**Background**

A supplier to machine builders needs a brushless servo motor that they bolt into their own machines as one axis. It runs from a 230 V three-phase servo drive in the cabinet. The builders start and stop it many times a minute, and already own hubs, cables and drives that it must fit.

**Goals**

- 1.3 kW, 3.05 N m at stall, 7.91 N m peak, speeds up to 5,000 rpm.
- Rotor inertia below 0.0001 kg m².
- Cogging below 2 % of the stall torque, peak to peak.
- 400 N radial load at the middle of the shaft extension, for 15,000 hours at full speed.
- Mass below 4.2 kg.
- The position sensor can be changed without disturbing the rotor.

**Constraints**

- Mounting to IEC 60072 FF100: pilot 80 j6, four 7 mm holes on a 100 mm circle.
- Keyless shaft 16 j6, reaching 40 mm from the mounting face, with an M5 centre thread. Hubs locate lightly against a 19.5 mm shoulder, 23.2 mm from the shaft's end.
- At most 165 mm behind the mounting face, 100 mm wide and 140 mm high over the connectors.
- Existing cables have bayonet plugs of shell size 16, one with four power contacts, one with ten signal contacts. They arrive from the shaft end.
- The drive reads absolute position within one turn, as 1,024 sine and cosine periods and RS-485 data, on 5 V. It trips when a normally closed winding contact opens.
- IP50, 0 to 40 °C. A 17 × 47 × 7 mm lip seal must be possible as an option.
- 5,000 motors a year, at a middle price.
- The maker is a motor builder. Its needle winder needs a free lane 1.8 mm wide between coils, and assembly is by hand at benches.

The designer's answer:

**A thin rotor, because inertia grows faster than torque**

Torque goes with the rotor's diameter squared times its length, inertia with the fourth power times length. I take a rotor 38 mm across with magnets 50.8 mm long. As a solid steel cylinder it has ½ × 0.452 kg × (0.019 m)² = 0.000082 kg m², and the shaft ends, rings and encoder add about 0.000016. Magnets, glass and resin are lighter than steel and take off about 0.000013, which leaves 0.000085. A 50 mm rotor of equal torque needs only 29 mm of magnet, but its inertia is (50/38)² = 1.7 times as high, about 0.00014. That breaks the limit, and I have the length to spare.

Eight poles face twelve teeth with one coil each. A coil has 138 turns of 0.45 mm wire, and each phase has four coils in parallel. With about 0.96 T in the gap, I estimate 0.057 Wb of linkage hot. Then 4 pole pairs × 1.5 × 0.057 × 9 A gives 3.1 N m. At 29.5 A the same sum gives 10 N m; the teeth saturate, and 7.91 N m remains to be proved. Cold, the linkage is 0.0625 Wb, so at 5,000 rpm the voltage between leads peaks at 2,094 rad/s × 0.0625 × 1.73 = 227 V. The drive's rectified supply has 325 V.

The N42SH magnets are flat below and crowned to R10.5. From magnet to tooth the gap grows from 0.8 mm at the middle to 1.5 mm at the edges, which softens the change as an edge passes a slot. I estimate 0.03 N m of cogging, so I leave out skew. At full speed each 15.5 g magnet pulls outward with about 70 N. That puts some 92 N into a glass band of 0.3 × 50.8 mm, or 6 MPa.

**A stator wound in one ring**

Twelve separate teeth would be easier to wind, but their joints would have to hold a round bore with 0.5 mm of air gap. A whole ring gets bore and rim from one punch stroke, and a 2.2 mm slot mouth lets the needle through. So I stack 102 sheets of 0.5 mm M400-50A, bonded. Folded PPSU liners and PPS caps insulate the teeth.

The coils have 24 ends. Tying them by hand at 5,000 motors a year is slow and easy to get wrong, so four copper rings, three phases and a star point, sit in a moulded carrier behind the coils. Each wire is fused in a fork. The rings are 1.7 mm apart face to face, and epoxy buries them, their joints and three 150 °C thermal switches.

**Holding the stack when the housing is hot**

The housing is a 6063 extrusion with its bolt ports included, sawn and bored. A die-cast barrel 100 mm long would lose 2.6 mm a side to 1.5° of draft, half the 5.3 mm wall at the flats. The corners are relieved for the mounting screws.

The stack is 78.09 mm across and is shrunk into a 78 mm bore. Aluminium outgrows steel by about 11.5 millionths per kelvin, so the grip is gone after a rise of 0.09 / (78 × 0.0000115) = 100 K. A 3 mm pin in a notch, and the resin, then hold it. Peak torque shears the pin with 203 N, or 29 MPa.

Flange and rear casting are A380 die castings that spigot into the housing. Four M4 × 110 bolts clamp all three. At only 1 kN each, joint friction at 0.15 holds 28 N m.

**Bearings and the shaft's front end**

The load acts 33 mm ahead of the front bearing's middle, and the bearings are 92 mm apart. The front one therefore carries 400 × 125 / 92 = 543 N. A 6203 with C = 9.95 kN lasts (9,950 / 543)³ million turns, about 20,500 hours at 5,000 rpm. The slimmer 6003, at about 6.4 kN, would reach only some 5,500.

This bearing also locates the rotor. A screwed plate adds screws and threads, and a plain circlip leaves end play. A bevelled circlip wedges the outer ring against its shoulder. Behind, a 6202 floats under a 60 N wave washer.

The shaft is 42CrMo4. Its worst bending stress under 400 N is 28 MPa, in the 16.5 mm run-out under the front bearing's rear edge. Three times that for the notch is about 85 MPa, where even soft 42CrMo4 endures some 300. The hub shoulder cannot be part of it, since the bearing's 17 mm bore must pass over that end. It becomes a C45 collar, slid on last and bonded on two 2.5 mm lands. A grinding run-out lies under 1.3 mm of one land, which leaves about 180 mm² of bond. At some 7 MPa it lets go at 1.3 kN, so a puller can free it. A narrow step on the shaft backs it up.

The rotor core is pressed on. Even 0.02 mm of interference gives 54 MPa and about 200 N m. An aluminium ring at each end takes balancing putty.

**Encoder and wiring in one rear room**

I buy a 50 mm optical encoder. Its shaft has a 1:3 cone, held by an M4 screw. Bolting its body down rigidly would put the shaft's run-out and growth into the encoder's own bearings. A flat 0.5 mm spring plate gives way along the axis and resists twist; I estimate that the body rings at 1.2 kHz, to be tested.

The connector block sits on a flat pad above this room, its two receptacles facing the shaft. It is wired on the bench. Phase leads of 1.5 mm² end in one keyed plug, the thermal leads in another, the encoder leads in a third, and earth in a ring lug. The stator's sockets stand in the resin and reach through windows in the rear casting, so no loose lead passes its wall. Power rises on one side and signals on the other. Bare metal lands and conductive gaskets earth the block and the cable screens.

**Building it and getting back in**

The hot housing drops over the wound stator, and the resin is poured. The rear casting goes on with shim and wave washer, then the balanced rotor goes in. The flange, with its bearing and bevelled circlip, is pressed on while the shaft's open rear end is backed up. Tie bolts and shaft circlip follow, then the wired block, its plugs, the encoder, the cover and the collar.

For service, four M3 screws free the cover, and two notches take a screwdriver. The encoder then comes out by its plug, two plate screws and the centre screw. The rotor stays where it is.

**Check against the brief**

- Stall torque: 3.1 N m by calculation, too close to 3.05 to count as met on an estimated linkage. The voltage of a turned motor must show it, or the stack must grow longer. Peak torque, and stall torque and 1.3 kW held without overheating at 40 °C: to be tested.
- Speed: met on voltage without load, 227 V against 325 V; under load to be tested.
- Inertia: met, about 0.000085 kg m².
- Cogging: about 1 % estimated, to be tested.
- Load and life: met for bearing fatigue, about 20,000 hours with the rotor's weight added; the life of the grease in a hot motor is to be tested. If it lasts under 15,000 hours, the bearings need a high-temperature grease.
- Mass: met, 3.7 kg.
- Size: met, 150 mm behind the face, 89.4 mm wide, 124.7 mm high.
- Mounting face, shaft and hub shoulder: met, drawn to the brief's sizes, the shoulder at 40 − 2.8 − 14 = 23.2 mm.
- Cables and drive signals: sizes and counts agree; keyways, pin layout and data protocol must still be checked with the buyer.
- Encoder change: met.
- Needle lane: 1.8 mm between finished coils, with nothing to spare if the wire lies unevenly; to be tested in winding. If it fails, turns must go and the torque be worked out again.
- IP50: to be tested. The gasket under the block narrows to about 1.3 mm beside its rear screws; if dust passes, the opening below must shrink.
- Lip seal: its seat is there, but the collar must be pulled to fit one later.
- Price: not costed. Quotes and bench times for 5,000 a year are due before release.

One more weak spot stays open: hubs must not be driven hard against the collar. I have to ask the buyer how hard they press; above 1.3 kN it needs longer lands.

Without a brake the shaft coasts when power fails, and a hanging load drops; either can injure someone at the machine. The instructions for each motor, not written yet, must therefore tell the machine's builder to fit a stop that works without power wherever someone can reach the axis, and a holding brake on the machine if the axis hangs.

design.py (build123d, millimetres) builds the pieces and their assembly, and ends with product, the parts list, where each made piece names the folder of its shop programs. Its other words: bodies: what moves as one, the first standing still; joins: how the copies of a body hold; joints: a tree, each at 0 in the pose drawn; flexible: thin and springy; cables: drawn only; order: each copy with the way it comes from, and how far; show: about six seconds of the product at work; stands: false if it is held, hung or bolted down; mounted: what a wall, door or bench holds; in_place: wound, tied or threaded where it sits; yearly: how many are made in a year; spec: the ratings, loads, sizes and flows of such a product; drives: what moves each axis; tolerances: datums, sizes and fits that matter, by piece. Part 1 of 3:

FILE: design.py
"""Low-inertia brushless servo motor, frame 100, 3.05 N m, with two bayonet receptacles.

Round pieces are built about their own z, which points to the rear of the motor; their x is across and their y is up.
Sizes that end in _AT are measured back from the mounting face.
"""
import functools
import math
from collections import namedtuple

from build123d import *


# ---- all castings and seals
STOCK = 0.5  # left on cast faces that are machined
DRAFT, CORE_DRAFT = 1.5, 3
LEAD_IN = 0.5
UNDERCUT, UNDERCUT_W = 0.3, 0.9  # at the floor of a bore, for a sharp-edged part
SPIGOT_PLAY = 0.03
CORD, CORD_GROOVE_W, CORD_GROOVE_DEPTH = 1.5, 2, 1.15  # O-rings, squeezed 22 %
GASKET_T, GASKET_GAP = 0.8, 0.65  # flat gaskets, free and squeezed
PITCH = {2.5: 0.45, 3: 0.5, 4: 0.7, 5: 0.8}
CLEAR = {2.5: 2.9, 3: 3.4, 4: 4.5}

# ---- front flange: IEC 60072 FF100, pilot 80 j6
FLANGE_W, FLANGE_T, FLANGE_CORNER = 89.4, 9.9, 5
AXIS_H = FLANGE_W / 2
MOUNT_CIRCLE, MOUNT_HOLE, MOUNT_CORE = 100, 7, 5.6
PILOT_D, PILOT_H, PILOT_BORE = 80, 2.8, 71.5
HUB_D, HUB_BACK_D, HUB_END, HUB_HOLE = 53.5, 49, 22, 34
SEAL_SEAT_D, SEAL_SEAT_DEPTH = 47, 7  # takes the optional lip seal 17 x 47 x 7
POCKET_FLOOR, WEB_BACK = 9, 12
RIB_W, RIB_TOP, RIB_RAMP_R, RIB_RAMP_END = 16, 2.5, 29.5, 0.5
EJECTOR_D, EJECTOR_R, EJECTOR_APART, EJECTOR_DEPTH = 4.4, 32.6, 8, 0.3
RIB_CORE, RIB_CORE_R, RIB_CORE_FLOOR = (6.5, 10), 30.5, 5.5
PLATE_CORE, PLATE_CORE_FLOOR = [(39.6, 11, 1.2), (41.6, 26.8, 1.5), (31.2, 26.8, 1.5)], 3.5  # in the back of each corner
PLATE_SLOT_R, PLATE_SLOT_W, PLATE_SLOT_FROM, PLATE_SLOT_ARC = 41.3, 2.6, -19, 71  # between the tie bolts
FLANGE_SPIGOT_L, FLANGE_SPIGOT_BORE, FLANGE_CORD_Z = 6.1, 70, 12
TIE_BOLT, TIE_BOLT_L = (-40.5, 23.2), 110  # the other three follow every 90 degrees
NOTCH_R, NOTCH_FLOOR, NOTCH_FLARES = 4.1, 6.5, (8, 40)

# ---- bearings: bore, outside, width, outside of the inner ring
FRONT_BEARING, REAR_BEARING = (17, 40, 12, 24.4), (15, 35, 11, 21.4)  # 6203 and 6202, sealed, C3
CIRCLIP_T, CIRCLIP_D = 1.75, 42.5  # bevelled ring 40 x 1.75, as it sits; it spreads until the bearing is tight on its shoulder
CIRCLIP_BEVEL, CIRCLIP_BEVEL_D, CIRCLIP_GROOVE_D, CIRCLIP_SLOT = 15, 39, 44.2, 2.1  # the wedge takes up 0.3
CIRCLIP_LUG, CIRCLIP_B, CIRCLIP_HOLE, CIRCLIP_GAP = 5.8, 3.9, 2.5, 7
CIRCLIP_BITE = 0.1  # the ring presses on the wedge, and is drawn this far into it
FRONT_BEARING_AT = 7  # close behind the seal seat, which keeps the shaft load's overhang short
CIRCLIP_AT = FRONT_BEARING_AT - CIRCLIP_T
FRONT_SEAT_END = FRONT_BEARING_AT + FRONT_BEARING[2]
SHAFT_CLIP_T, SHAFT_CLIP_SLOT, SHAFT_CLIP_GROOVE = 1, 1.1, 16.2  # DIN 471 17 x 1
SHAFT_CLIP_LUG, SHAFT_CLIP_B, SHAFT_CLIP_HOLE, SHAFT_CLIP_WIDE, SHAFT_CLIP_GAP = 3.8, 2.3, 1.7, 3.4, 3.3
SHAFT_CLIP_AT = FRONT_BEARING_AT - SHAFT_CLIP_T - 0.05
REAR_BEARING_AT, REAR_SEAT_D = 99.5, REAR_BEARING[1] + 0.02  # the outer ring floats
WAVE_OD, WAVE_ID, WAVE_T, WAVE_H = 34.6, 29, 0.4, 1.7  # 3.8 high when free
SHIM_OD, SHIM_ID, SHIM_T = 34.97, 25.06, 0.5  # DIN 988 25 x 35
WAVE_AT = REAR_BEARING_AT + REAR_BEARING[2]
SHIM_AT = WAVE_AT + WAVE_H

# ---- housing
REAR_AT = 110
HOUSING_L = REAR_AT - FLANGE_T
HALF = 44.3
TOP_HALF, RELIEF_EDGE, RELIEF_ROOT, RELIEF_R, TOP_EDGE_R, SIDE_EDGE_R = 27.3, 27.8, (27.8, 29), 6, 2.5, 1
GROOVE_FROM, GROOVE_TO, GROOVE_ROOT = 9.5, 18.6, (40.6, 18)
STATOR_SEAT_D, REGISTER_D, EXTRUDED_BORE = 78, 76, 75

# ---- rear casting, from its joint face
REAR_L, REAR_RIM = 35, 2
PAD_H, PAD_HALF, PAD_HALF_END, PAD_RIM = 45.5, 37, 36.3, 0.5
CHEEK_TOP, CHEEK_TOP_END, CHEEK_HALF_END, CHEEK_BOTTOM_END = 19.5, 16.5, 42.8, 23.5
CREASE_FROM, CREASE_ROOT, CREASE_TO, CREASE_DEPTH = 9.5, 14, 17, 0.9  # the housing's grooves run out along the cheeks
BEVEL, BEVEL_END = (38.4, 28.1), (40, 25.6)  # the lower corners
TIE_BOSS_L, TIE_THREAD = 6.5, 7.7
REAR_SPIGOT_L, REAR_SPIGOT_BORE, REAR_CORD_Z = 6, 70, -4
REAR_HUB_D, REAR_HUB_HOLE, WALL_FRONT, WALL_BACK = 40.8, 26, 1.5, 5
CAVITY_R, COVER_SEAT_D, REGISTER_DEPTH = 39.5, 80, 6.5  # the register runs out into the wiring well
POST_R, POST_TOP, POST_SPOT_D = 3.3, 8.5, 10  # spot-faced posts for the torque support
EARTH_Y, EARTH_R, EARTH_TOP = 30, 4.5, 8.5
WINDOW_R, WINDOW_PLAY = 29.8, 2.1  # windows for the stator's two sockets
WELL_HALF, WELL_NARROW, WELL_FRONT, WELL_STEP, WELL_BACK, WELL_FLOOR = 32.5, 27.3, 5.8, 25, 29, 20  # wiring well
FLUTE, FLUTE_W, FLUTE_FROM = (38.5, -22.4), 3.6, 11  # under the four lower corners
TIE_CORE, TIE_CORE_L, CORNER_CORE, CORNER_CORE_D = 3, 7.5, (38, -21.5), 5
COVER_SCREW_R, M3_THREAD = 43.4, 6.5

# ---- rear cover
COVER_AT = REAR_AT + REAR_L
COVER_D, COVER_T, COVER_H, COVER_DOME_D, COVER_EAR_R = 82.2, 2.5, 5, 74, 3.2
COVER_SPIGOT_L, COVER_SPIGOT_BORE, COVER_CORD_Z = 5, 73, -3.2
PRY_LUG_W, PRY_LUG_R, PRY_LUG_H, PRY_W, PRY_R, PRY_H = 13, 44.3, 4, 7, 41.3, 1.5  # two lugs, each with a notch for a screwdriver

# ---- connector block, from its front face and underside
BLOCK_AT = 111
BLOCK_HALF, BLOCK_H, BLOCK_L, BLOCK_EDGE_R = 35.5, 34.5, 30, 2.5
BLOCK_STRAIGHT, BLOCK_HALF_END, BLOCK_ROOF_L, BLOCK_H_END = 11, 24.5, 12, 22.5
BLOCK_WALL, BLOCK_FRONT_WALL = 2.5, 5.5
FOOT_L, FOOT_HALF, FOOT_T, FOOT_CORNER = 33, 36, 3, 3
RECESS_FROM, RECESS_TO = 1.2, 31.4  # the gasket lies between two bare lands, which seat and earth the block
BLOCK_SCREW, MIDDLE_SCREW = (28, 31), 3
MIDDLE_NOTCH_R, MIDDLE_NOTCH_FLOOR, MIDDLE_RIB_R = 3, 24.5, 5

# ---- bayonet receptacles, shell size 16, from the back of their flanges
SOCKET_X, SOCKET_UP = 17.9, 18.5
SOCKET_Y, SOCKET_AT = PAD_H + SOCKET_UP, BLOCK_AT - GASKET_GAP
SOCKET_W, SOCKET_T, SOCKET_CORNER, SOCKET_SCREWS = 31, 2.1, 3, 24.6
SHELL_D, SHELL_BORE, SHELL_L, SHELL_COLLAR_D, SHELL_COLLAR_T = 25.4, 22.4, 14.2, 29, 0.9
BAYONET_D, BAYONET_H, BAYONET_BACK = 2, 1.2, 3.3
KEYWAYS = [(90, 3.2), (190, 1.6), (265, 1.6), (310, 1.6), (345, 1.6)]  # angle, width
BARREL_D, BARREL_L, BARREL_HOLE, CONTACT_TAIL = 22, 8, 22.6, 10.5
POWER_PITCH, POWER_PIN_D, POWER_CUP_D, POWER_FACE, PIN_TIP, INSERT_FACE = 7.8, 2.4, 5.8, -11.5, -12.5, -5
SIGNAL_PIN_D = 1.6
SIGNAL_PINS = [(7.7, a) for a in (0, 30, 90, 120, 150, 180, 210, 240)] + [(4, 210), (4, 270)]  # radius, angle

# ---- stator
STACK_AT, SHEET_T, SHEETS, TEETH = 33, 0.5, 102, 12
STACK_L = SHEETS * SHEET_T
STACK_END = STACK_AT + STACK_L
STATOR_D, STATOR_BORE = STATOR_SEAT_D + 0.09, 39  # shrunk in; the fit eases as the housing nears 125 C, and the key pin and the resin then hold it
KEY_PIN_D, KEY_PIN_L, KEY_PIN_HOLE, KEY_PIN_R, KEY_PIN_AT = 3, 6, 2.98, 37.6, STACK_AT + 3
KEY_NOTCH_W, KEY_NOTCH_R = 3.2, KEY_PIN_R - 0.3
TOOTH_W, TOOTH_NECK, YOKE_IN, TIP_T, SLOT_MOUTH = 6, 21.2, 34, 1, 2.2
PEG_R, PEG_HOLE, PEG_D, PEG_L = 35.5, 2, 1.8, 2.5
LINER_T, LINER_BEND, LINER_OVER = 0.25, 0.3, 1.5
COIL_IN, COIL_OUT, NEEDLE_LANE = 22.2, 33.5, 1.8
BRIDGE_W, BRIDGE_H, BRIDGE_R = TOOTH_W - 0.2, 2.8, 1.2
INNER_CHEEK, OUTER_CHEEK = (1.4, 9, 5), (2.4, 16.5, 10)  # thickness, width, height
CAP_FOOT, CAP_PIN_D, CAP_PIN_L = (3.3, 14, 1.5), 1.4, 2
CAP_PIN_R = COIL_OUT + OUTER_CHEEK[0] / 2
CARRIER_AT = STACK_END + OUTER_CHEEK[2]
CARRIER_OD, CARRIER_RIM, CARRIER_ID, CARRIER_T, COMB_W, COMB_H = 74.4, 33.1, 41.5, 1.5, 2, 4
BUS_T, BUS_W, BUS_LEG, BUS_INNER_R, BUS_PITCH = 0.8, 3, 1, 24.3, 2.5
BUS_AT = CARRIER_AT + CARRIER_T
BUS_R = {name: BUS_INNER_R + k * BUS_PITCH for k, name in enumerate(("U", "V", "W", "star"))}
BUS_OPEN = 105  # where the rings are open
COIL_FORK, PIN_FORK = (3.2, 0.7, 3.2, 5.2), (4, 1.5, 7, 9)  # width, slot, the slot's floor, top
TAIL_ASIDE, TAIL_BEND = 3.6, 1.5  # a coil's two ends, from the middle of its tooth
SWITCH_SIZE, SWITCH_R, SWITCH_ANGLES = (9, 4, 2.8), 27.5, (180, 300, 60)  # one on a coil of each phase
SWITCH_LEAD_R, SWITCH_LEAD_AT, SWITCH_BEND = (BUS_R["V"] + BUS_R["W"]) / 2, 91.8, 3
RESIN_FROM, RESIN_STEP, RESIN_STEP_R = 21, 25.3, 27
RESIN_TO, RESIN_HUB_R, RESIN_RIM_R, RESIN_RIM_AT = 106.5, 21.8, 34.5, 102  # it buries rings, forks and joints, 2 deep at least

# ---- the stator's two sockets and their plugs
Connector = namedtuple("Connector", "angle poles pitch wide thick pin contact tail_to tail_at")
WINDING = Connector(45, 3, 5, 16, 6, 1.2, 2.4, BUS_INNER_R - 0.7, BUS_AT + PIN_FORK[2])
THERMAL = Connector(112, 2, 2.5, 8, 5, 0.64, 1.4, SWITCH_LEAD_R - 0.7, 103.5)
MATE_R, MATE_WALL, MATE_PLAY, MATE_KEY = 30.2, 0.8, 0.05, 1.2
MATE_FOOT_AT, MATE_FLOOR_AT, MATE_TIP_AT, MATE_MOUTH_AT, MATE_CRIMP_AT, MATE_END_AT = 105, 107.5, 114, 116, 118, 122
BARB_W, BARB_H, BARB_L, BARB_AT = 2.4, 0.4, 1.8, 113

# ---- rotor
SHAFT_D, SHAFT_L, SHAFT_THREAD, SHAFT_CENTRE_D = 16, 40, 12.5, 6  # IEC 60072 16 j6 x 40, centre DIN 332 D M5
SEAL_LAND_D, SEAL_LAND_END = 16.95, 6.5
SHAFT_SHOULDER_D, CORE_SEAT_D, SHAFT_BACK_D, SHAFT_END = 22, 20, 19.5, 113
SEAT_OVER, PRESS = 0.01, 0.03  # m5 under the bearings; interference of the pressed rings
RUN_OUT_W, RUN_OUT_DEPTH = 1.3, 0.25  # run-outs for the grinding wheel
CONE_D, CONE_L, CONE_TAPER, CONE_THREAD = 9, 7, 1 / 3, 9  # encoder seat
COLLAR_D, COLLAR_L, COLLAR_CHAMFERS = 19.5, 14, (0.1, 0.3)  # a ring of its own, slid on after the front bearing has passed
COLLAR_BORE, COLLAR_LAND, COLLAR_RELIEF_D = SHAFT_D + 0.04, 2.5, 16.5  # bonded on two short lands, so that a puller frees it with 1.3 kN
POLES, MAGNET_L, MAGNET_W, CORE_AF, MAGNET_OD, BAND_T = 8, 50.8, 11, 29, 37.4, 0.3
MAGNET_CROWN = 10.5  # the gap widens toward each pole's edges, which leaves 0.03 N m of cogging from peak to peak
MAGNET_AT = STACK_AT + (STACK_L - MAGNET_L) / 2
BALANCE_T, BALANCE_HOLE, BALANCE_CIRCLE, BALANCE_HOLES = 3, 2.5, 29, 12

# ---- encoder and its torque support, from the encoder's front face
ENCODER_AT, ENCODER_D, ENCODER_L, ENCODER_BLOCK, ENCODER_WALL = 120, 50, 25, 10, 1.5
ENCODER_SHAFT_D, ENCODER_SCREW_SEAT, ENCODER_PAD_D, ENCODER_PAD_H = 12, 15, 5.4, 1
DISC_D, DISC_Z, DISC_T = 42, 11, 1
BOARD_Z, BOARD_T = 13.5, 1.2
HEADER, HEADER_Y, PLUG, PLUG_PITCH, PLUG_GRIP = (15.5, 6, 4.8), 18.5, (13.5, 10, 3.2), 1.5, 0.04
PLUG_Y, PLUG_Z = HEADER_Y - HEADER[1] / 2 + 1, BOARD_Z + BOARD_T + HEADER[2] / 2
SUPPORT_T, SUPPORT_BLADE, SUPPORT_HOLE, SUPPORT_TURN = 0.5, 2, 15, -10
SUPPORT_POST, SUPPORT_POST_EYE, SUPPORT_SCREW, SUPPORT_SCREW_EYE = (31.5, -9.5), 7.6, (-7, 20.5), 6.4  # the other two lie opposite
SUPPORT_ARM, SUPPORT_LUG, SUPPORT_BODY = (26, 7, 15), (10, 13.5, 20), (8, 13.5)  # the stiff middle, from which the four blades start
SUPPORT_AT = REAR_AT + POST_TOP

# ---- earth lug, 2.5 mm2 M4
LUG_HOLE, LUG_W, LUG_T, LUG_L, LUG_TUBE, LUG_BORE, LUG_BARREL = 4.3, 8, 1.6, 14, 4.2, 2.6, 7
TOOTHED_BORE, TOOTHED_D, TOOTHED_T, TOOTHED_TEETH = 4.3, 8, 0.5, 8  # DIN 6797 A lock washer

# ---- leads: diameters over the insulation, and bend radii
POWER_LEAD, POWER_BEND, SIGNAL_LEAD, SIGNAL_BEND, COIL_WIRE = 2.2, 7, 0.9, 4, 0.5

# ---- labels
FILM_T, LABEL_SIZE, LABEL_CORNER, LABEL_AT = 0.1, (35, 18), 2.5, 90
PLATE_SIZE, PLATE_AT = (60, 36), 60

ON_FACE = (Align.CENTER, Align.CENTER, Align.MIN)


def polar(radius, degrees):
    return radius * math.cos(math.radians(degrees)), radius * math.sin(math.radians(degrees))


def turned(point, degrees):
    u, v = polar(1, degrees)
    return (point[0] * u - point[1] * v, point[0] * v + point[1] * u, *point[2:])


def slope(degrees):
    return math.tan(math.radians(degrees))


def both_sides(corners):
    """Corners on the side of +x, followed by their mirror images."""
    return [*corners, *((-u, *rest) for u, *rest in reversed(corners))]


def outline(corners, plane=Plane.XY):
    """A flat face through corners (u, v) or (u, v, radius)."""
    clockwise = sum(a[0] * b[1] - a[1] * b[0] for a, b in zip(corners, [*corners[1:], corners[0]])) < 0
    with BuildSketch(plane) as flat:
        with BuildLine():
            Polyline([corner[:2] for corner in corners[::-1 if clockwise else 1]], close=True)
        make_face()
        for u, v, *radius in corners:
            if radius:
                fillet(flat.vertices().sort_by_distance((u, v, 0))[0], radius[0])
    return flat.sketch


def profile(corners):
    """Half a section (radius, z), to revolve about z."""
    return outline(corners, Plane.XZ)


def cord_groove(spigot_d, z):
    root = spigot_d / 2 - CORD_GROOVE_DEPTH
    return profile([(root, z), (spigot_d, z), (spigot_d, z + CORD_GROOVE_W), (root, z + CORD_GROOVE_W)])


def tapped_hole(size, depth):
    """A blind thread at its major diameter, with the tap drill's run-out and point; it goes in toward -z."""
    core, drilled = (size - PITCH[size]) / 2, depth + 2 * PITCH[size]
    with BuildPart() as hole:
        revolve(profile([(0, 0), (size / 2, 0), (size / 2, -depth), (core, -depth), (core, -drilled), (0, -drilled - core * slope(20))]), Axis.Z)
    return hole.part


TIE_BOLTS = [turned(TIE_BOLT, 90 * k) for k in range(4)]
MOUNT_HOLES = [polar(MOUNT_CIRCLE / 2, 45 + 90 * k) for k in range(4)]
COVER_SCREWS = [polar(COVER_SCREW_R, 45 + 90 * k) for k in range(4)]
POSTS = [turned(SUPPORT_POST, SUPPORT_TURN + a) for a in (0, 180)]
BLOCK_SCREWS = [(BLOCK_SCREW[0], side * BLOCK_SCREW[1]) for side in (1, -1)] + [(MIDDLE_SCREW, 0)]
PAD_SCREWS = [(across, along + BLOCK_AT - REAR_AT) for along, across in BLOCK_SCREWS]
SOCKET_CORNERS = [(u * SOCKET_SCREWS / 2, v * SOCKET_SCREWS / 2) for u in (1, -1) for v in (1, -1)]
SOCKET_HOLES = [(side * SOCKET_X + u, SOCKET_UP + v) for side in (1, -1) for u, v in SOCKET_CORNERS]
POWER_PINS = [(u * POWER_PITCH / 2, v * POWER_PITCH / 2) for u in (1, -1) for v in (1, -1)]
FEEDBACK_PINS = [polar(*pin) for pin in SIGNAL_PINS]
TOOTH_ANGLES = [360 / TEETH * k for k in range(TEETH)]
HALF_PITCH = 180 / TEETH


# ================================================================ front flange

def screw_notch(z, grow):
    """The open notch round a tie bolt's head, as it is at height z."""
    up, down = NOTCH_FLARES
    centre, radius = Vector(TIE_BOLT), NOTCH_R + grow
    upper, lower = centre + Vector(polar(radius, 90 - up)), centre + Vector(polar(radius, down - 90))
    with BuildSketch(Plane.XY.offset(z)) as flat:
        with BuildLine():
            ThreePointArc(upper, centre + Vector(radius, 0), lower)
            Polyline(lower, lower + Vector(polar(14, 180 + down)), upper + Vector(polar(10, 180 - up)), upper)
        make_face()
    return flat.sketch


@functools.cache
def flange_casting():
    front, back, top = -STOCK, FLANGE_T + STOCK, -PILOT_H - STOCK
    spigot_end, lean = FLANGE_T + FLANGE_SPIGOT_L + STOCK, slope(CORE_DRAFT)
    seat_floor, pocket_lean = SEAL_SEAT_DEPTH - PILOT_H - STOCK, (POCKET_FLOOR - top) * lean
    with BuildPart() as casting:
        with BuildSketch(Plane.XY.offset(back)):
            RectangleRounded(FLANGE_W, FLANGE_W, FLANGE_CORNER)
        extrude(amount=front - back, taper=DRAFT)
        # pilot ring, spigot and bearing hub
        revolve(profile([(0, top), (PILOT_D / 2 + STOCK, top), (PILOT_D / 2 + STOCK + 0.2, front), (STATOR_SEAT_D / 2 + STOCK + 0.2, back),
                         (STATOR_SEAT_D / 2 + STOCK, spigot_end), (FLANGE_SPIGOT_BORE / 2, spigot_end), (FLANGE_SPIGOT_BORE / 2 - 0.3, WEB_BACK, 0.8),
                         (HUB_BACK_D / 2 + 0.6, WEB_BACK, 1), (HUB_BACK_D / 2, HUB_END, 1), (0, HUB_END)]), Axis.Z)
        # cored bore
        revolve(profile([(0, top), (SEAL_SEAT_D / 2 - 0.3, top), (SEAL_SEAT_D / 2 - 0.6, seat_floor, 0.8), (FRONT_BEARING[1] / 2 - 0.3, seat_floor),
                         (FRONT_BEARING[1] / 2 - 0.9, FRONT_SEAT_END - STOCK, 0.8), (HUB_HOLE / 2 + 0.2, FRONT_SEAT_END - STOCK),
                         (HUB_HOLE / 2, HUB_END), (0, HUB_END)]), Axis.Z, mode=Mode.SUBTRACT)
        # four deep pockets, between four broad ribs
        with BuildPart(mode=Mode.SUBTRACT):
            revolve(profile([(HUB_D / 2, top), (PILOT_BORE / 2, top), (PILOT_BORE / 2 - pocket_lean, POCKET_FLOOR, 1),
                             (HUB_D / 2 + pocket_lean, POCKET_FLOOR, 1)]), Axis.Z)
            with BuildPart(mode=Mode.SUBTRACT):
                with BuildSketch(Plane.XY.offset(top)):
                    with PolarLocations(PILOT_BORE / 2 - 4, 4, 45):
                        Rectangle(RIB_W, RIB_W)
                extrude(amount=WEB_BACK - top, taper=-CORE_DRAFT)
                revolve(profile([(HUB_D / 2 - 1, top), (PILOT_D, top), (PILOT_D, RIB_TOP), (RIB_RAMP_R + 0.3, RIB_TOP), (RIB_RAMP_R, RIB_RAMP_END),
                                 (HUB_D / 2 - 1, -PILOT_H)]), Axis.Z, mode=Mode.SUBTRACT)
        with BuildSketch(Plane.XY.offset(RIB_TOP)):  # ejector marks
            with PolarLocations(EJECTOR_R - 0.3, 4, 45):
                with GridLocations(0, EJECTOR_APART, 1, 2):
                    Circle(EJECTOR_D / 2)
        extrude(amount=EJECTOR_DEPTH, mode=Mode.SUBTRACT)
        for angle in range(45, 360, 90):  # the ribs are hollow behind
            with BuildSketch(Plane.XY.offset(WEB_BACK).rotated((0, 0, angle))):
                with Locations((RIB_CORE_R, 0)):
                    RectangleRounded(*RIB_CORE, 2)
            extrude(amount=RIB_CORE_FLOOR - WEB_BACK, taper=4, mode=Mode.SUBTRACT)
        for angle in range(0, 360, 90):  # and so is the plate
            behind = Plane.XY.offset(back).rotated((0, 0, angle))
            extrude(outline(PLATE_CORE, behind), amount=PLATE_CORE_FLOOR - back, taper=4, mode=Mode.SUBTRACT)
            with BuildSketch(Plane.XY.offset(back)):
                SlotArc(CenterArc((0, 0), PLATE_SLOT_R, angle + PLATE_SLOT_FROM, PLATE_SLOT_ARC, mode=Mode.PRIVATE), PLATE_SLOT_W)
            extrude(amount=PLATE_CORE_FLOOR + 1 - back, taper=4, mode=Mode.SUBTRACT)
        notch = loft([screw_notch(NOTCH_FLOOR, 0), screw_notch(front, (NOTCH_FLOOR - front) * lean)], ruled=True, mode=Mode.PRIVATE)
        with PolarLocations(0, 4):
            add(notch, mode=Mode.SUBTRACT)
        with Locations(*[(x, y, front) for x, y in MOUNT_HOLES]):
            Cone(MOUNT_CORE / 2 + (back - front) * lean, MOUNT_CORE / 2, back - front, align=ON_FACE, mode=Mode.SUBTRACT)
    return casting.part


FLANGE_SPIGOT_D, FLANGE_SPIGOT_END = STATOR_SEAT_D - SPIGOT_PLAY, FLANGE_T + FLANGE_SPIGOT_L
SEAL_SEAT_END = SEAL_SEAT_DEPTH - PILOT_H
FLANGE_FRONT = [(SEAL_SEAT_D / 2 - 2, -PILOT_H), (PILOT_D / 2 - LEAD_IN, -PILOT_H), (PILOT_D / 2, LEAD_IN - PILOT_H), (PILOT_D / 2, 0, 0.4), (FLANGE_W * 0.72, 0)]
FLANGE_BACK = [(FLANGE_SPIGOT_BORE / 2 - 1, FLANGE_SPIGOT_END), (FLANGE_SPIGOT_D / 2 - LEAD_IN, FLANGE_SPIGOT_END),
               (FLANGE_SPIGOT_D / 2, FLANGE_SPIGOT_END - LEAD_IN), (FLANGE_SPIGOT_D / 2, FLANGE_T, 0.4), (FLANGE_W * 0.72, FLANGE_T)]
FLANGE_BORE = [(SEAL_SEAT_D / 2 + LEAD_IN, -PILOT_H), (SEAL_SEAT_D / 2, LEAD_IN - PILOT_H), (SEAL_SEAT_D / 2, SEAL_SEAT_END, 0.4),
               (FRONT_BEARING[1] / 2 + LEAD_IN, SEAL_SEAT_END), (FRONT_BEARING[1] / 2, SEAL_SEAT_END + LEAD_IN),
               (FRONT_BEARING[1] / 2, FRONT_SEAT_END, 0.4), (HUB_HOLE / 2 - 1, FRONT_SEAT_END)]
CIRCLIP_WEDGE = [(d / 2, CIRCLIP_AT + (d - CIRCLIP_BEVEL_D) / 2 * slope(CIRCLIP_BEVEL)) for d in (CIRCLIP_BEVEL_D, CIRCLIP_GROOVE_D)]


def cut_away(contour, z):
    """What a lathe takes off between a contour and the height z."""
    return profile([*contour, (contour[-1][0], z), (contour[0][0], z)])


def bored(contour):
    """What a boring bar takes out, inside a contour."""
    return profile([*contour, (0, contour[-1][1]), (0, contour[0][1])])


def make_front_flange():
    with BuildPart() as flange:
        add(flange_casting())
        revolve(cut_away(FLANGE_FRONT, -2 * PILOT_H), Axis.Z, mode=Mode.SUBTRACT)
        revolve(cut_away(FLANGE_BACK, HUB_END), Axis.Z, mode=Mode.SUBTRACT)
        revolve(bored(FLANGE_BORE), Axis.Z, mode=Mode.SUBTRACT)
        revolve(cord_groove(FLANGE_SPIGOT_D, FLANGE_CORD_Z), Axis.Z, mode=Mode.SUBTRACT)
        revolve(cut_away(CIRCLIP_WEDGE, CIRCLIP_AT + CIRCLIP_SLOT), Axis.Z, mode=Mode.SUBTRACT)
        with Locations(*MOUNT_HOLES):
            Hole(MOUNT_HOLE / 2)
        with Locations(*TIE_BOLTS):
            Hole(CLEAR[4] / 2)
    return flange.part


# ================================================================ housing

HOUSING_QUARTER = [(TOP_HALF, HALF, TOP_EDGE_R), (*RELIEF_ROOT, RELIEF_R), (HALF, RELIEF_EDGE, SIDE_EDGE_R),
                   (HALF, GROOVE_TO, 0.8), (*GROOVE_ROOT, 0.8), (HALF, GROOVE_FROM, 3)]
HOUSING_SECTION = both_sides([*HOUSING_QUARTER, *((u, -v, r) for u, v, r in reversed(HOUSING_QUARTER))])
STATOR_STOP = STACK_END - FLANGE_T
HOUSING_BORE = [(STATOR_SEAT_D / 2 + 0.6, 0), (STATOR_SEAT_D / 2, 1.5), (STATOR_SEAT_D / 2, STATOR_STOP), (REGISTER_D / 2, STATOR_STOP),
                (REGISTER_D / 2, HOUSING_L - 1.5), (REGISTER_D / 2 + 0.6, HOUSING_L)]


def make_housing():
    with BuildPart() as housing:
        extrude(outline(HOUSING_SECTION), amount=HOUSING_L)
        revolve(bored(HOUSING_BORE), Axis.Z, mode=Mode.SUBTRACT)
        with Locations((0, 0, STATOR_STOP - UNDERCUT_W)):
            Cylinder(STATOR_SEAT_D / 2 + UNDERCUT, UNDERCUT_W, align=ON_FACE, mode=Mode.SUBTRACT)
        with Locations(*TIE_BOLTS):
            Hole(CLEAR[4] / 2)
        with Locations(Location((0, 0, KEY_PIN_AT - FLANGE_T), (90, 0, 0))):  # reamed for the stator's key pin
            Cylinder(KEY_PIN_HOLE / 2, FLANGE_W, align=ON_FACE, mode=Mode.SUBTRACT)
    return housing.part


# ================================================================ rear casting

REAR_END = REAR_L + STOCK
REAR_SPIGOT_D = REGISTER_D - SPIGOT_PLAY
REAR_HUB_END, REAR_SEAT_END = REAR_BEARING_AT - REAR_AT, SHIM_AT + SHIM_T - REAR_AT
PAD_CAST, PAD_CAST_END = PAD_H + 0.8, PAD_H + 0.3
REAR_UNDERSIDE = [(HALF, -RELIEF_EDGE, SIDE_EDGE_R), (BEVEL[0], -BEVEL[1], 3), (BEVEL[1], -BEVEL[0], 3), (TOP_HALF, -HALF, TOP_EDGE_R)]
REAR_UNDERSIDE_END = [(CHEEK_HALF_END, -CHEEK_BOTTOM_END, 2), (BEVEL_END[0], -BEVEL_END[1], 3), (BEVEL_END[1], -BEVEL_END[0], 3),
                      (CHEEK_BOTTOM_END, -CHEEK_HALF_END, 2)]


@functools.cache
def encoder_cavity():
    """The round room for the encoder, before its posts are added."""
    with BuildPart() as room:
        revolve(profile([(0, WALL_BACK), (CAVITY_R - (REAR_END - WALL_BACK) * slope(DRAFT), WALL_BACK, 1.5), (CAVITY_R, REAR_END), (0, REAR_END)]), Axis.Z)
    return room.part


@functools.cache
def wiring_well():
    """The opening in the pad, which a slide forms down to the encoder's room; it leaves metal round four screws."""
    floor = Plane((0, WELL_FLOOR, 0), x_dir=(-1, 0, 0), z_dir=(0, 1, 0))
    tie_x = -TIE_BOLTS[3][0]
    with BuildPart() as well:
        plan = [(WELL_HALF, WELL_FRONT, 1.5), (WELL_HALF, WELL_STEP, 1.5), (WELL_NARROW, WELL_STEP, 2), (WELL_NARROW, WELL_BACK, 1.5),
                (-WELL_NARROW, WELL_BACK, 1.5), (-WELL_NARROW, WELL_STEP, 2), (-WELL_HALF, WELL_STEP, 1.5), (-WELL_HALF, WELL_FRONT, 1.5),
                (tie_x - 4.5, WELL_FRONT, 1.5), (tie_x - 4.5, TIE_THREAD + 4, 2), (tie_x + 4.5, TIE_THREAD + 4, 2), (tie_x + 4.5, WELL_FRONT, 1.5),
                (-5, WELL_FRONT, 1), (-3, EARTH_TOP - 0.4, 1.5), (3, EARTH_TOP - 0.4, 1.5), (5, WELL_FRONT, 1)]
        extrude(outline(plan, floor), amount=PAD_H, taper=-DRAFT)
        add(encoder_cavity(), mode=Mode.SUBTRACT)
    return well.part


def crease(side, up, root, z):
    """The shallow vee in a cheek, as it is at height z."""
    corners = [(root, CREASE_ROOT), (root + 2 * CREASE_DEPTH, 2 * CREASE_FROM - CREASE_ROOT), (root + 2 * CREASE_DEPTH, 2 * CREASE_TO - CREASE_ROOT)]
    return outline([(side * u, up * v) for u, v in corners], Plane.XY.offset(z))


@functools.cache
def rear_casting():
    spigot_end, hub_end = -REAR_SPIGOT_L - STOCK, REAR_HUB_END - STOCK
    rim = both_sides([(PAD_HALF + PAD_RIM, PAD_CAST, 1), (PAD_HALF + PAD_RIM, RELIEF_EDGE + 0.5, 2.5), (HALF, RELIEF_EDGE, SIDE_EDGE_R), *REAR_UNDERSIDE])
    front = both_sides([(PAD_HALF, PAD_CAST, 1), (PAD_HALF, CHEEK_TOP + 1, 3), (HALF, CHEEK_TOP, 1.5), *REAR_UNDERSIDE])
    end = both_sides([(PAD_HALF_END, PAD_CAST_END, 1), (PAD_HALF_END, CHEEK_TOP_END + 2, 3), (CHEEK_HALF_END, CHEEK_TOP_END, 2.5), *REAR_UNDERSIDE_END])
    with BuildPart() as casting:
        extrude(outline(rim, Plane.XY.offset(-STOCK)), amount=REAR_RIM + STOCK)
        loft([outline(front, Plane.XY.offset(REAR_RIM)), outline(end, Plane.XY.offset(REAR_END))], ruled=True)
        for side in (1, -1):  # bosses at the ends of the upper ribs
            with BuildSketch(Plane.XY.offset(REAR_RIM)):
                with Locations((side * (HALF - 5.3), RELIEF_EDGE - 6.8)):
                    RectangleRounded(10, 13, 4.5)
            extrude(amount=TIE_BOSS_L - REAR_RIM, taper=CORE_DRAFT)
        for side in (1, -1):
            for up in (1, -1):
                loft([crease(side, up, root, z) for root, z in ((HALF - CREASE_DEPTH, -STOCK - 1), (HALF - CREASE_DEPTH, REAR_RIM),
                                                                (CHEEK_HALF_END - 0.1, REAR_END))], ruled=True, mode=Mode.SUBTRACT)
        # spigot and bearing hub, with the recess between them
        revolve(profile([(0, hub_end), (REAR_HUB_D / 2, hub_end), (REAR_HUB_D / 2 + 0.6, -STOCK), (0, -STOCK)]), Axis.Z)
        revolve(profile([(REAR_SPIGOT_BORE / 2 - 1, spigot_end), (REGISTER_D / 2 + STOCK, spigot_end), (REGISTER_D / 2 + STOCK + 0.2, -STOCK, 0.6),
                         (REGISTER_D / 2 + 2, -STOCK), (REGISTER_D / 2 + 2, 0), (REAR_SPIGOT_BORE / 2 - 1, 0)]), Axis.Z)
        revolve(profile([(REAR_HUB_D / 2 - 0.1, hub_end), (REAR_SPIGOT_BORE / 2 + 0.6, hub_end), (REAR_SPIGOT_BORE / 2, WALL_FRONT, 0.5),
                         (REAR_HUB_D / 2 + 0.5, WALL_FRONT, 1)]), Axis.Z, mode=Mode.SUBTRACT)
        revolve(profile([(0, hub_end), (REAR_SEAT_D / 2 - 0.3, hub_end), (REAR_SEAT_D / 2 - 0.9, REAR_SEAT_END - STOCK, 0.8),
                         (REAR_HUB_HOLE / 2, REAR_SEAT_END - STOCK), (REAR_HUB_HOLE / 2 + 0.2, WALL_BACK), (0, WALL_BACK)]), Axis.Z, mode=Mode.SUBTRACT)
        # the encoder's room, with two posts for its torque support and the earth boss
        with BuildPart(mode=Mode.SUBTRACT):
            add(encoder_cavity())
            for centre, radius, top in (*((post, POST_R, POST_TOP + STOCK) for post in POSTS), ((0, EARTH_Y), EARTH_R, EARTH_TOP)):
                with BuildSketch(Plane((*centre, top), x_dir=centre)):
                    with Locations((6, 0)):
                        SlotCenterToCenter(12, 2 * radius)
                extrude(amount=WALL_BACK - 1 - top, taper=-2, mode=Mode.SUBTRACT)
        add(wiring_well(), mode=Mode.SUBTRACT)
        with BuildSketch(Plane.XY.offset(FLUTE_FROM)):  # flutes and cored holes keep the corners thin
            with Locations(Location(FLUTE, -90), Location((-FLUTE[1], -FLUTE[0]), 0)):
                with Locations((4, 0)):
                    SlotCenterToCenter(8, FLUTE_W)
            mirror(about=Plane.YZ)
        extrude(amount=REAR_END - FLUTE_FROM, taper=-1, mode=Mode.SUBTRACT)
        for d, places in ((TIE_CORE, TIE_BOLTS), (CORNER_CORE_D, [(-CORNER_CORE[0], CORNER_CORE[1]), (-CORNER_CORE[1], -CORNER_CORE[0])])):
            with Locations(*[(x, y, -STOCK) for x, y in places]):
                Cone(d / 2, d / 2 - TIE_CORE_L * slope(2), TIE_CORE_L, align=ON_FACE, mode=Mode.SUBTRACT)
        for socket in (WINDING, THERMAL):  # only their plastic bodies pass the wall, no leads
            arc = math.degrees(socket.poles * socket.pitch / WINDOW_R)
            with BuildSketch(Plane.XY.offset(WALL_BACK)):
                SlotArc(CenterArc((0, 0), WINDOW_R, socket.angle - arc / 2, arc, mode=Mode.PRIVATE), socket.thick + 2 * WINDOW_PLAY)
            extrude(amount=WALL_FRONT - WALL_BACK, taper=CORE_DRAFT, mode=Mode.SUBTRACT)
    return casting.part


REAR_JOINT = [(REAR_SPIGOT_BORE / 2 - 1, -REAR_SPIGOT_L), (REAR_SPIGOT_D / 2 - LEAD_IN, -REAR_SPIGOT_L), (REAR_SPIGOT_D / 2, LEAD_IN - REAR_SPIGOT_L),
              (REAR_SPIGOT_D / 2, 0, 0.4), (FLANGE_W * 0.68, 0)]
REAR_SEAT = [(REAR_HUB_D / 2 + 1, REAR_HUB_END), (REAR_SEAT_D / 2 + LEAD_IN, REAR_HUB_END), (REAR_SEAT_D / 2, REAR_HUB_END + LEAD_IN),
             (REAR_SEAT_D / 2, REAR_SEAT_END), (REAR_HUB_HOLE / 2 - 1, REAR_SEAT_END)]
COVER_REGISTER = [(FLANGE_W * 0.68, REAR_L), (COVER_SEAT_D / 2 + 0.5, REAR_L), (COVER_SEAT_D / 2, REAR_L - 1), (COVER_SEAT_D / 2, REAR_L - REGISTER_DEPTH, 0.4),
                  (CAVITY_R - 1, REAR_L - REGISTER_DEPTH)]
TIE_THROUGH, TIE_BLIND = TIE_BOLTS[0], TIE_BOLTS[1:]


def make_rear_casting():
    with BuildPart() as rear:
        add(rear_casting())
        revolve(cut_away(REAR_JOINT, REAR_HUB_END - 2), Axis.Z, mode=Mode.SUBTRACT)
        revolve(cut_away(REAR_SEAT, REAR_HUB_END - 2), Axis.Z, mode=Mode.SUBTRACT)
        revolve(cut_away(COVER_REGISTER, REAR_END + 1), Axis.Z, mode=Mode.SUBTRACT)
        revolve(cord_groove(REAR_SPIGOT_D, REAR_CORD_Z), Axis.Z, mode=Mode.SUBTRACT)
        split(bisect_by=Plane.XZ.offset(-PAD_H), keep=Keep.TOP)  # the pad is milled flat
        with Locations((0, 0, REAR_SEAT_END - UNDERCUT_W)):
            Cylinder(REAR_SEAT_D / 2 + UNDERCUT, UNDERCUT_W, align=ON_FACE, mode=Mode.SUBTRACT)
        with Locations(*[(x, y, REAR_L) for x, y in COVER_SCREWS]):
            add(tapped_hole(3, M3_THREAD), mode=Mode.SUBTRACT)
        with Locations(*[(x, y, POST_TOP) for x, y in POSTS]):
            Cylinder(POST_SPOT_D / 2, 2 * STOCK, align=ON_FACE, mode=Mode.SUBTRACT)
            Hole(3 / 2, POST_TOP)  # M3, through
        with Locations(*[Location((x, PAD_H, z), (-90, 0, 0)) for x, z in PAD_SCREWS]):
            add(tapped_hole(3, M3_THREAD), mode=Mode.SUBTRACT)
        with Locations(*[Location((x, y, 0), (180, 0, 0)) for x, y in TIE_BLIND]):
            add(tapped_hole(4, TIE_THREAD), mode=Mode.SUBTRACT)
        with Locations(TIE_THROUGH, (0, EARTH_Y)):
            Cylinder(2, EARTH_TOP + 1, align=ON_FACE, mode=Mode.SUBTRACT)  # M4, through
    return rear.part


# ================================================================ rear cover, from its joint face

@functools.cache
def pry_lugs():
    with BuildPart() as lugs:
        with BuildSketch(Plane.XY.offset(-STOCK)):
            with PolarLocations(PRY_LUG_R - 4, 2, 90):
                RectangleRounded(8, PRY_LUG_W, 1.5)
        extrude(amount=PRY_LUG_H + STOCK, taper=4)
    return lugs.part


@functools.cache
def pry_notches():
    """Open toward the casting and to the outside."""
    with BuildPart() as notches:
        with BuildSketch(Plane.XY.offset(-STOCK)):
            with PolarLocations(PRY_R + 4, 2, 90):
                RectangleRounded(8, PRY_W, 1)
        extrude(amount=PRY_H + STOCK, taper=5)
        add(pry_lugs(), mode=Mode.INTERSECT)
    return notches.part


@functools.cache
def cover_casting():
    spigot_end = -COVER_SPIGOT_L - STOCK
    with BuildPart() as casting:
        with BuildSketch(Plane.XY.offset(-STOCK)) as rim:
            Circle(COVER_D / 2)
            with PolarLocations(COVER_SCREW_R - 4, 4, 45):
                SlotCenterToCenter(8, 2 * COVER_EAR_R)
            fillet([v for v in rim.vertices() if abs(Vector(v).length - COVER_D / 2) < 0.01 and abs(v.Y) > 1], 2)
        extrude(amount=COVER_T + STOCK)
        revolve(profile([(0, spigot_end), (COVER_SEAT_D / 2 + STOCK, spigot_end), (COVER_SEAT_D / 2 + STOCK + 0.2, -STOCK), (COVER_SEAT_D / 2, COVER_T),
                         (COVER_DOME_D / 2 + 2, COVER_T, 1.5), (COVER_DOME_D / 2, COVER_H, 2), (0, COVER_H)]), Axis.Z)
        add(pry_lugs())
        add(pry_notches(), mode=Mode.SUBTRACT)
        revolve(profile([(0, spigot_end), (COVER_SPIGOT_BORE / 2, spigot_end), (COVER_SPIGOT_BORE / 2 - 0.5, COVER_H - COVER_T, 2), (0, COVER_H - COVER_T)]),
                Axis.Z, mode=Mode.SUBTRACT)
    return casting.part


COVER_SPIGOT_D = COVER_SEAT_D - SPIGOT_PLAY
COVER_JOINT = [(COVER_SPIGOT_BORE / 2 - 1, -COVER_SPIGOT_L), (COVER_SPIGOT_D / 2 - LEAD_IN, -COVER_SPIGOT_L), (COVER_SPIGOT_D / 2, LEAD_IN - COVER_SPIGOT_L),
               (COVER_SPIGOT_D / 2, 0, 0.4), (COVER_SCREW_R + COVER_EAR_R + 1, 0)]


def make_rear_cover():
    with BuildPart() as cover:
        add(cover_casting())
        revolve(cut_away(COVER_JOINT, -2 * COVER_SPIGOT_L), Axis.Z, mode=Mode.SUBTRACT)
        revolve(cord_groove(COVER_SPIGOT_D, COVER_CORD_Z), Axis.Z, mode=Mode.SUBTRACT)
        with Locations(*COVER_SCREWS):
            Hole(CLEAR[3] / 2)
    return cover.part


# ================================================================ connector block; x to the rear, z up

def block_body(front, wall, edge_r):
    """The block's hull, or a wall further in its room: a round-edged box whose rear corners and roof are bevelled."""
    inset = wall + edge_r
    half, length, high = BLOCK_HALF - inset, BLOCK_L - inset, BLOCK_H - inset
    plan = [(front + edge_r, half), (BLOCK_STRAIGHT - 0.3 * inset, half), (length, BLOCK_HALF_END - 0.55 * inset)]
    roof = [(BLOCK_ROOF_L - 0.3 * inset, high), (length, BLOCK_H_END - 0.55 * inset)]
    with BuildPart() as body:
        extrude(outline([*plan, *((x, -y) for x, y in reversed(plan))], Plane.XY.offset(-1)), amount=high + 1, taper=1.2 if wall else 0.8)
        extrude(outline([*roof, (length + 1, roof[1][1]), (length + 1, high)], Plane.XZ), amount=BLOCK_HALF, both=True, mode=Mode.SUBTRACT)
        offset(amount=edge_r)
        split(bisect_by=Plane.XY.offset(-STOCK))
    return body.part


@functools.cache
def block_room():
    with BuildPart() as room:
        add(block_body(BLOCK_FRONT_WALL - 0.3, BLOCK_WALL, 1))
        with Locations((MIDDLE_SCREW, 0, -STOCK)):  # rib round the middle screw
            Cone(MIDDLE_RIB_R - 0.8, MIDDLE_RIB_R, BLOCK_H, align=ON_FACE, mode=Mode.SUBTRACT)
    return room.part


@functools.cache
def block_ports():
    """The two holes for the receptacles, which a slide forms."""
    with BuildPart() as ports:
        with BuildSketch(Plane.YZ.offset(BLOCK_FRONT_WALL + 1)):
            with Locations((SOCKET_X, SOCKET_UP), (-SOCKET_X, SOCKET_UP)):
                Circle(BARREL_HOLE / 2)
        extrude(amount=-BLOCK_L, taper=-2)
    return ports.part


@functools.cache
def block_casting():
    front = -STOCK - 0.4
    with BuildPart() as casting:
        add(block_body(front, 0, BLOCK_EDGE_R))
        foot = [(front - 0.1, FOOT_HALF, FOOT_CORNER), (FOOT_L, FOOT_HALF, FOOT_CORNER), (FOOT_L, -FOOT_HALF, FOOT_CORNER), (front - 0.1, -FOOT_HALF, FOOT_CORNER)]
        extrude(outline(foot, Plane.XY.offset(-STOCK)), amount=FOOT_T + STOCK, taper=DRAFT)
        add(block_room(), mode=Mode.SUBTRACT)
        add(block_ports(), mode=Mode.SUBTRACT)
        with BuildSketch(Plane.XY.offset(MIDDLE_NOTCH_FLOOR)):  # notch for the middle screw's head
            with Locations((MIDDLE_SCREW - 3, 0)):
                SlotCenterToCenter(6, 2 * MIDDLE_NOTCH_R)
        extrude(amount=BLOCK_H - MIDDLE_NOTCH_FLOOR + 1, taper=-DRAFT, mode=Mode.SUBTRACT)
    return casting.part


def make_connector_block():
    with BuildPart() as block:
        add(block_casting())
        split(bisect_by=Plane.XY)  # both gasket faces are milled
        split(bisect_by=Plane.YZ)
        with Locations((RECESS_FROM, 0, 0)):
            Box(RECESS_TO - RECESS_FROM, 3 * FOOT_HALF, GASKET_GAP, align=(Align.MIN, Align.CENTER, Align.MIN), mode=Mode.SUBTRACT)
        with Locations(*BLOCK_SCREWS):
            Hole(CLEAR[3] / 2)
        with BuildSketch(Plane.YZ):
            with Locations(*SOCKET_HOLES):
                Circle(3 / 2)  # M3
        extrude(amount=BLOCK_FRONT_WALL + 2.5, mode=Mode.SUBTRACT)
    return block.part


# ================================================================ receptacles

def make_receptacle_flange():
    """Metal, and one with the shell: it carries the shell's earth and the cable's screen to the block."""
    with BuildPart() as flange:
        with BuildSketch():
            RectangleRounded(SOCKET_W, SOCKET_W, SOCKET_CORNER)
            Circle(BARREL_D / 2, mode=Mode.SUBTRACT)
            with Locations(*SOCKET_CORNERS):
                Circle(CLEAR[3] / 2, mode=Mode.SUBTRACT)
        extrude(amount=-SOCKET_T)
    return flange.part


def receptacle_body(pins, pin_d, face):
    """The insulating insert."""
    with BuildPart() as body:
        revolve(profile([(0, face), (SHELL_BORE / 2, face), (SHELL_BORE / 2, -SOCKET_T), (BARREL_D / 2, -SOCKET_T), (BARREL_D / 2, BARREL_L), (0, BARREL_L)]), Axis.Z)
        with Locations(*pins):
            add(make_contact(pin_d), mode=Mode.SUBTRACT)
    return body.part


def make_power_receptacle():
    with BuildPart() as body:
        add(receptacle_body(POWER_PINS, POWER_PIN_D, INSERT_FACE))
        with BuildSketch(Plane.XY.offset(INSERT_FACE)):  # a shroud with a cup round each contact
            Circle(SHELL_BORE / 2 - 1.2)
            with Locations(*POWER_PINS):
                Circle(POWER_CUP_D / 2, mode=Mode.SUBTRACT)
            with PolarLocations(POWER_PITCH, 4):
                Circle(1, mode=Mode.SUBTRACT)
        extrude(amount=POWER_FACE - INSERT_FACE)
    return body.part


def make_feedback_receptacle():
    with BuildPart() as body:
        add(receptacle_body(FEEDBACK_PINS, SIGNAL_PIN_D, INSERT_FACE))
        with BuildSketch(Plane.XY.offset(INSERT_FACE)):  # the nine empty places
            places = [(0, 0), *((4, a) for a in range(30, 360, 60)), *((7.7, a) for a in range(0, 360, 30))]
            with Locations(*[polar(*place) for place in places if place not in SIGNAL_PINS]):
                Circle(SIGNAL_PIN_D / 2)
        extrude(amount=2, mode=Mode.SUBTRACT)
    return body.part


def make_bayonet_shell():
    inner, outer, collar = SHELL_BORE / 2, SHELL_D / 2, -SOCKET_T - SHELL_COLLAR_T
    with BuildPart() as shell:
        revolve(profile([(inner, -SOCKET_T), (SHELL_COLLAR_D / 2, -SOCKET_T), (SHELL_COLLAR_D / 2, collar, 0.4), (outer, collar, 0.5),
                         (outer, -SHELL_L, 0.4), (inner, -SHELL_L)]), Axis.Z)
        for angle in (30, 150, 270):
            with Locations(Plane((*polar(outer - 0.5, angle), BAYONET_BACK - SHELL_L), z_dir=polar(1, angle))):
                Cylinder(BAYONET_D / 2, BAYONET_H + 0.5, align=ON_FACE)
        with BuildSketch(Plane.XY.offset(-SHELL_L)):
            for angle, width in KEYWAYS:
                with PolarLocations(inner, 1, angle):
                    Rectangle(1.6, width)
        extrude(amount=SHELL_L + INSERT_FACE, mode=Mode.SUBTRACT)
    return shell.part


def make_contact(d):
    with BuildPart() as pin:
        revolve(profile([(0, PIN_TIP), (d / 2, PIN_TIP, 0.45 * d), (d / 2, 0), (0.8 * d, 0), (0.8 * d, SOCKET_T), (0.65 * d, SOCKET_T),
                         (0.65 * d, CONTACT_TAIL), (0, CONTACT_TAIL)]), Axis.Z)  # its collar is latched in the insert
    return pin.part


# ================================================================ gaskets and labels

def mirrored(corners):
    """Corners on the side of +y, followed by their mirror images."""
    return [*corners, *((x, -y, *rest) for x, y, *rest in reversed(corners))]


GASKET_FROM, GASKET_TO, GASKET_NOTCH = RECESS_FROM + 0.2, RECESS_TO - 0.2, CLEAR[3] / 2
GASKET_WINDOW = mirrored([(MIDDLE_SCREW + 4.8, BLOCK_HALF - 3, 1.5), (BLOCK_STRAIGHT, BLOCK_HALF - 3, 1.5), (BLOCK_L - 2.5, BLOCK_HALF_END - 2, 1.5)])

GASKET_RIM = mirrored([(GASKET_TO, BLOCK_SCREW[1] - GASKET_NOTCH, 0.5), (BLOCK_SCREW[0] - GASKET_NOTCH, BLOCK_SCREW[1] - GASKET_NOTCH, 1.6),
                       (BLOCK_SCREW[0] - GASKET_NOTCH, BLOCK_SCREW[1] + GASKET_NOTCH, 1.6), (GASKET_TO, BLOCK_SCREW[1] + GASKET_NOTCH, 0.5),
                       (GASKET_TO, FOOT_HALF, 1.5), (GASKET_FROM, FOOT_HALF, 1.5), (GASKET_FROM, GASKET_NOTCH, 0.5), (MIDDLE_SCREW + GASKET_NOTCH, GASKET_NOTCH, 1.6)])


def make_block_gasket():
    """Notched for the three screws."""
    with BuildPart() as gasket:
        with BuildSketch():
            add(outline(GASKET_RIM))
            add(outline(GASKET_WINDOW), mode=Mode.SUBTRACT)
        extrude(amount=GASKET_T)
    return gasket.part


def make_receptacle_gasket():
    with BuildPart() as gasket:
        with BuildSketch():
            RectangleRounded(SOCKET_W, SOCKET_W, SOCKET_CORNER)
            Circle(BARREL_HOLE / 2, mode=Mode.SUBTRACT)
            with Locations(*SOCKET_CORNERS):
                Circle(CLEAR[3] / 2, mode=Mode.SUBTRACT)
        extrude(amount=GASKET_T)
    return gasket.part


def film(size):
    with BuildPart() as label:
        with BuildSketch():
            RectangleRounded(*size, LABEL_CORNER)
        extrude(amount=FILM_T)
    return label.part


def make_warning_label():
    return film(LABEL_SIZE)


def make_rating_plate():
    return film(PLATE_SIZE)


# ================================================================ stator

def slot_side(inset, start):
    """One side of a slot that lies along x, from the tooth's neck to the middle of the yoke."""
    flank, yoke = TOOTH_W / 2 + inset, YOKE_IN - inset
    radius = LINER_BEND + LINER_T - inset
    return [turned((start, flank), -HALF_PITCH), turned((yoke, flank, radius), -HALF_PITCH), (yoke / math.cos(math.radians(HALF_PITCH)), 0, radius)]


def whole_slot(side):
    return [*side, *((u, -v, *r) for u, v, *r in reversed(side[:-1]))]


SLOT_WALL = slot_side(0, TOOTH_NECK)
SLOT = whole_slot([(STATOR_BORE / 2 - 1, -SLOT_MOUTH / 2), (STATOR_BORE / 2 + TIP_T, -SLOT_MOUTH / 2, 0.3), (*SLOT_WALL[0], 0.3), *SLOT_WALL[1:]])
KEY_NOTCH = both_sides([(KEY_NOTCH_W / 2, -STATOR_D / 2 - 0.2), (KEY_NOTCH_W / 2, -KEY_NOTCH_R, 0.3)])
LINER_START, LINER_TAB = TOOTH_NECK + 0.3, (COIL_IN + 0.2, COIL_OUT - 0.3)


def make_stator_lamination():
    """Twelve teeth in one ring; the sheets are bonded into a stack by their own varnish."""
    with BuildPart() as sheet:
        with BuildSketch():
            Circle(STATOR_D / 2)
            Circle(STATOR_BORE / 2, mode=Mode.SUBTRACT)
            with PolarLocations(0, TEETH, HALF_PITCH):
                add(outline(SLOT), mode=Mode.SUBTRACT)
            with PolarLocations(PEG_R, TEETH):
                Circle(PEG_HOLE / 2, mode=Mode.SUBTRACT)
            add(outline(KEY_NOTCH), mode=Mode.SUBTRACT)
        extrude(amount=SHEET_T)
    return sheet.part


def make_slot_liner():
    with BuildPart() as liner:
        extrude(outline([*whole_slot(slot_side(0, LINER_START)), *reversed(whole_slot(slot_side(LINER_T, LINER_START)))]), amount=STACK_L)
        inner, outer = LINER_TAB
        tab = [(inner, TOOTH_W / 2), (outer, TOOTH_W / 2), (outer, TOOTH_W / 2 + LINER_T), (inner, TOOTH_W / 2 + LINER_T)]
        with BuildSketch(Plane.XY.offset(-LINER_OVER)):  # the flanks run on past the stack, where the wire is drawn over the tooth's edges
            add(outline([turned(corner, -HALF_PITCH) for corner in tab]))
            mirror(about=Plane.XZ)
        extrude(amount=STACK_L + 2 * LINER_OVER)
    return liner.part


COIL_WINDOW = TOOTH_W + 2 * LINER_T


def make_tooth_insulator():
    """A cap for one end of a tooth: the coil's ends are wound over its bridge, between its cheeks."""
    with BuildPart() as cap:
        bridge = both_sides([(BRIDGE_W / 2, 0), (BRIDGE_W / 2, BRIDGE_H, BRIDGE_R)])
        extrude(outline(bridge, Plane.YZ.offset(COIL_IN - 0.5)), amount=COIL_OUT - COIL_IN + 1)
        for middle, (thick, wide, high) in ((COIL_IN - INNER_CHEEK[0] / 2, INNER_CHEEK), (CAP_PIN_R, OUTER_CHEEK), (COIL_OUT + 0.2 + CAP_FOOT[0] / 2, CAP_FOOT)):
            with BuildSketch():
                with Locations((middle, 0)):
                    RectangleRounded(thick, wide, 0.5)
            extrude(amount=high, taper=1)
        with Locations((CAP_PIN_R, 0, OUTER_CHEEK[2])):  # locates the bus carrier
            Cone(CAP_PIN_D / 2, CAP_PIN_D / 2 - 0.1, CAP_PIN_L, align=ON_FACE)
        with Locations((PEG_R, 0, -PEG_L)):  # goes into the yoke
            Cone(PEG_D / 2 - 0.1, PEG_D / 2, PEG_L, align=ON_FACE)
    return cap.part


def coil_build(radius):
    """How thick the winding lies at this distance from the axis."""
    return radius * slope(HALF_PITCH) - NEEDLE_LANE / 2 / math.cos(math.radians(HALF_PITCH)) - COIL_WINDOW / 2


def coil_end(radius):
    return STACK_END + BRIDGE_H + coil_build(radius)


COIL_WINDOW_L = STACK_L + 2 * BRIDGE_H


def coil_hull():
    with BuildPart() as hull:
        for radius in (COIL_IN, COIL_OUT):
            with BuildSketch(Plane.YZ.offset(radius)):
                build = coil_build(radius)
                RectangleRounded(COIL_WINDOW + 2 * build, COIL_WINDOW_L + 2 * build, BRIDGE_R + build)
        loft(ruled=True)
    return hull.part


def make_stator_coil():
    """138 turns of 0.45 mm wire, drawn as one body."""
    with BuildPart() as coil:
        add(coil_hull())
        with BuildSketch(Plane.YZ):
            RectangleRounded(COIL_WINDOW, COIL_WINDOW_L, BRIDGE_R)
        extrude(amount=STATOR_D, mode=Mode.SUBTRACT)
    return coil.part


def carrier_blank():
    with BuildPart() as carrier:
        with BuildSketch():
            with PolarLocations((CARRIER_ID / 2 + CARRIER_RIM + 2.8) / 2, TEETH, HALF_PITCH):
                RectangleRounded(CARRIER_RIM + 2.2 - CARRIER_ID / 2, COMB_W, 0.5)
        extrude(amount=COMB_H, taper=1)
        with BuildSketch():
            Circle(CARRIER_OD / 2)
            Circle(CARRIER_RIM, mode=Mode.SUBTRACT)
            Circle(CARRIER_ID / 2 + CARRIER_T)
            Circle(CARRIER_ID / 2, mode=Mode.SUBTRACT)
            with PolarLocations(CAP_PIN_R, TEETH):
                Circle(CAP_PIN_D / 2 + 0.1, mode=Mode.SUBTRACT)
        extrude(amount=CARRIER_T)
    return carrier.part


def make_bus_carrier():
    with BuildPart() as carrier:
        add(carrier_blank())
        with BuildSketch(Plane.XY.offset(CARRIER_T)):  # a notch in every comb for each bus ring
            for radius in sorted(BUS_R.values(), reverse=True):
                Circle(radius + BUS_T / 2 + 0.1)
                Circle(radius - BUS_T / 2 - 0.1, mode=Mode.SUBTRACT)
        extrude(amount=COMB_H, mode=Mode.SUBTRACT)
    return carrier.part


def pole_places(connector):
    return [(k - (connector.poles - 1) / 2) * connector.pitch for k in range(connector.poles)]


PHASE_POLE = dict(zip("WUV", pole_places(WINDING)))
RING_TEETH = {"U": TOOTH_ANGLES[0::3], "V": TOOTH_ANGLES[1::3], "W": TOOTH_ANGLES[2::3], "star": TOOTH_ANGLES}
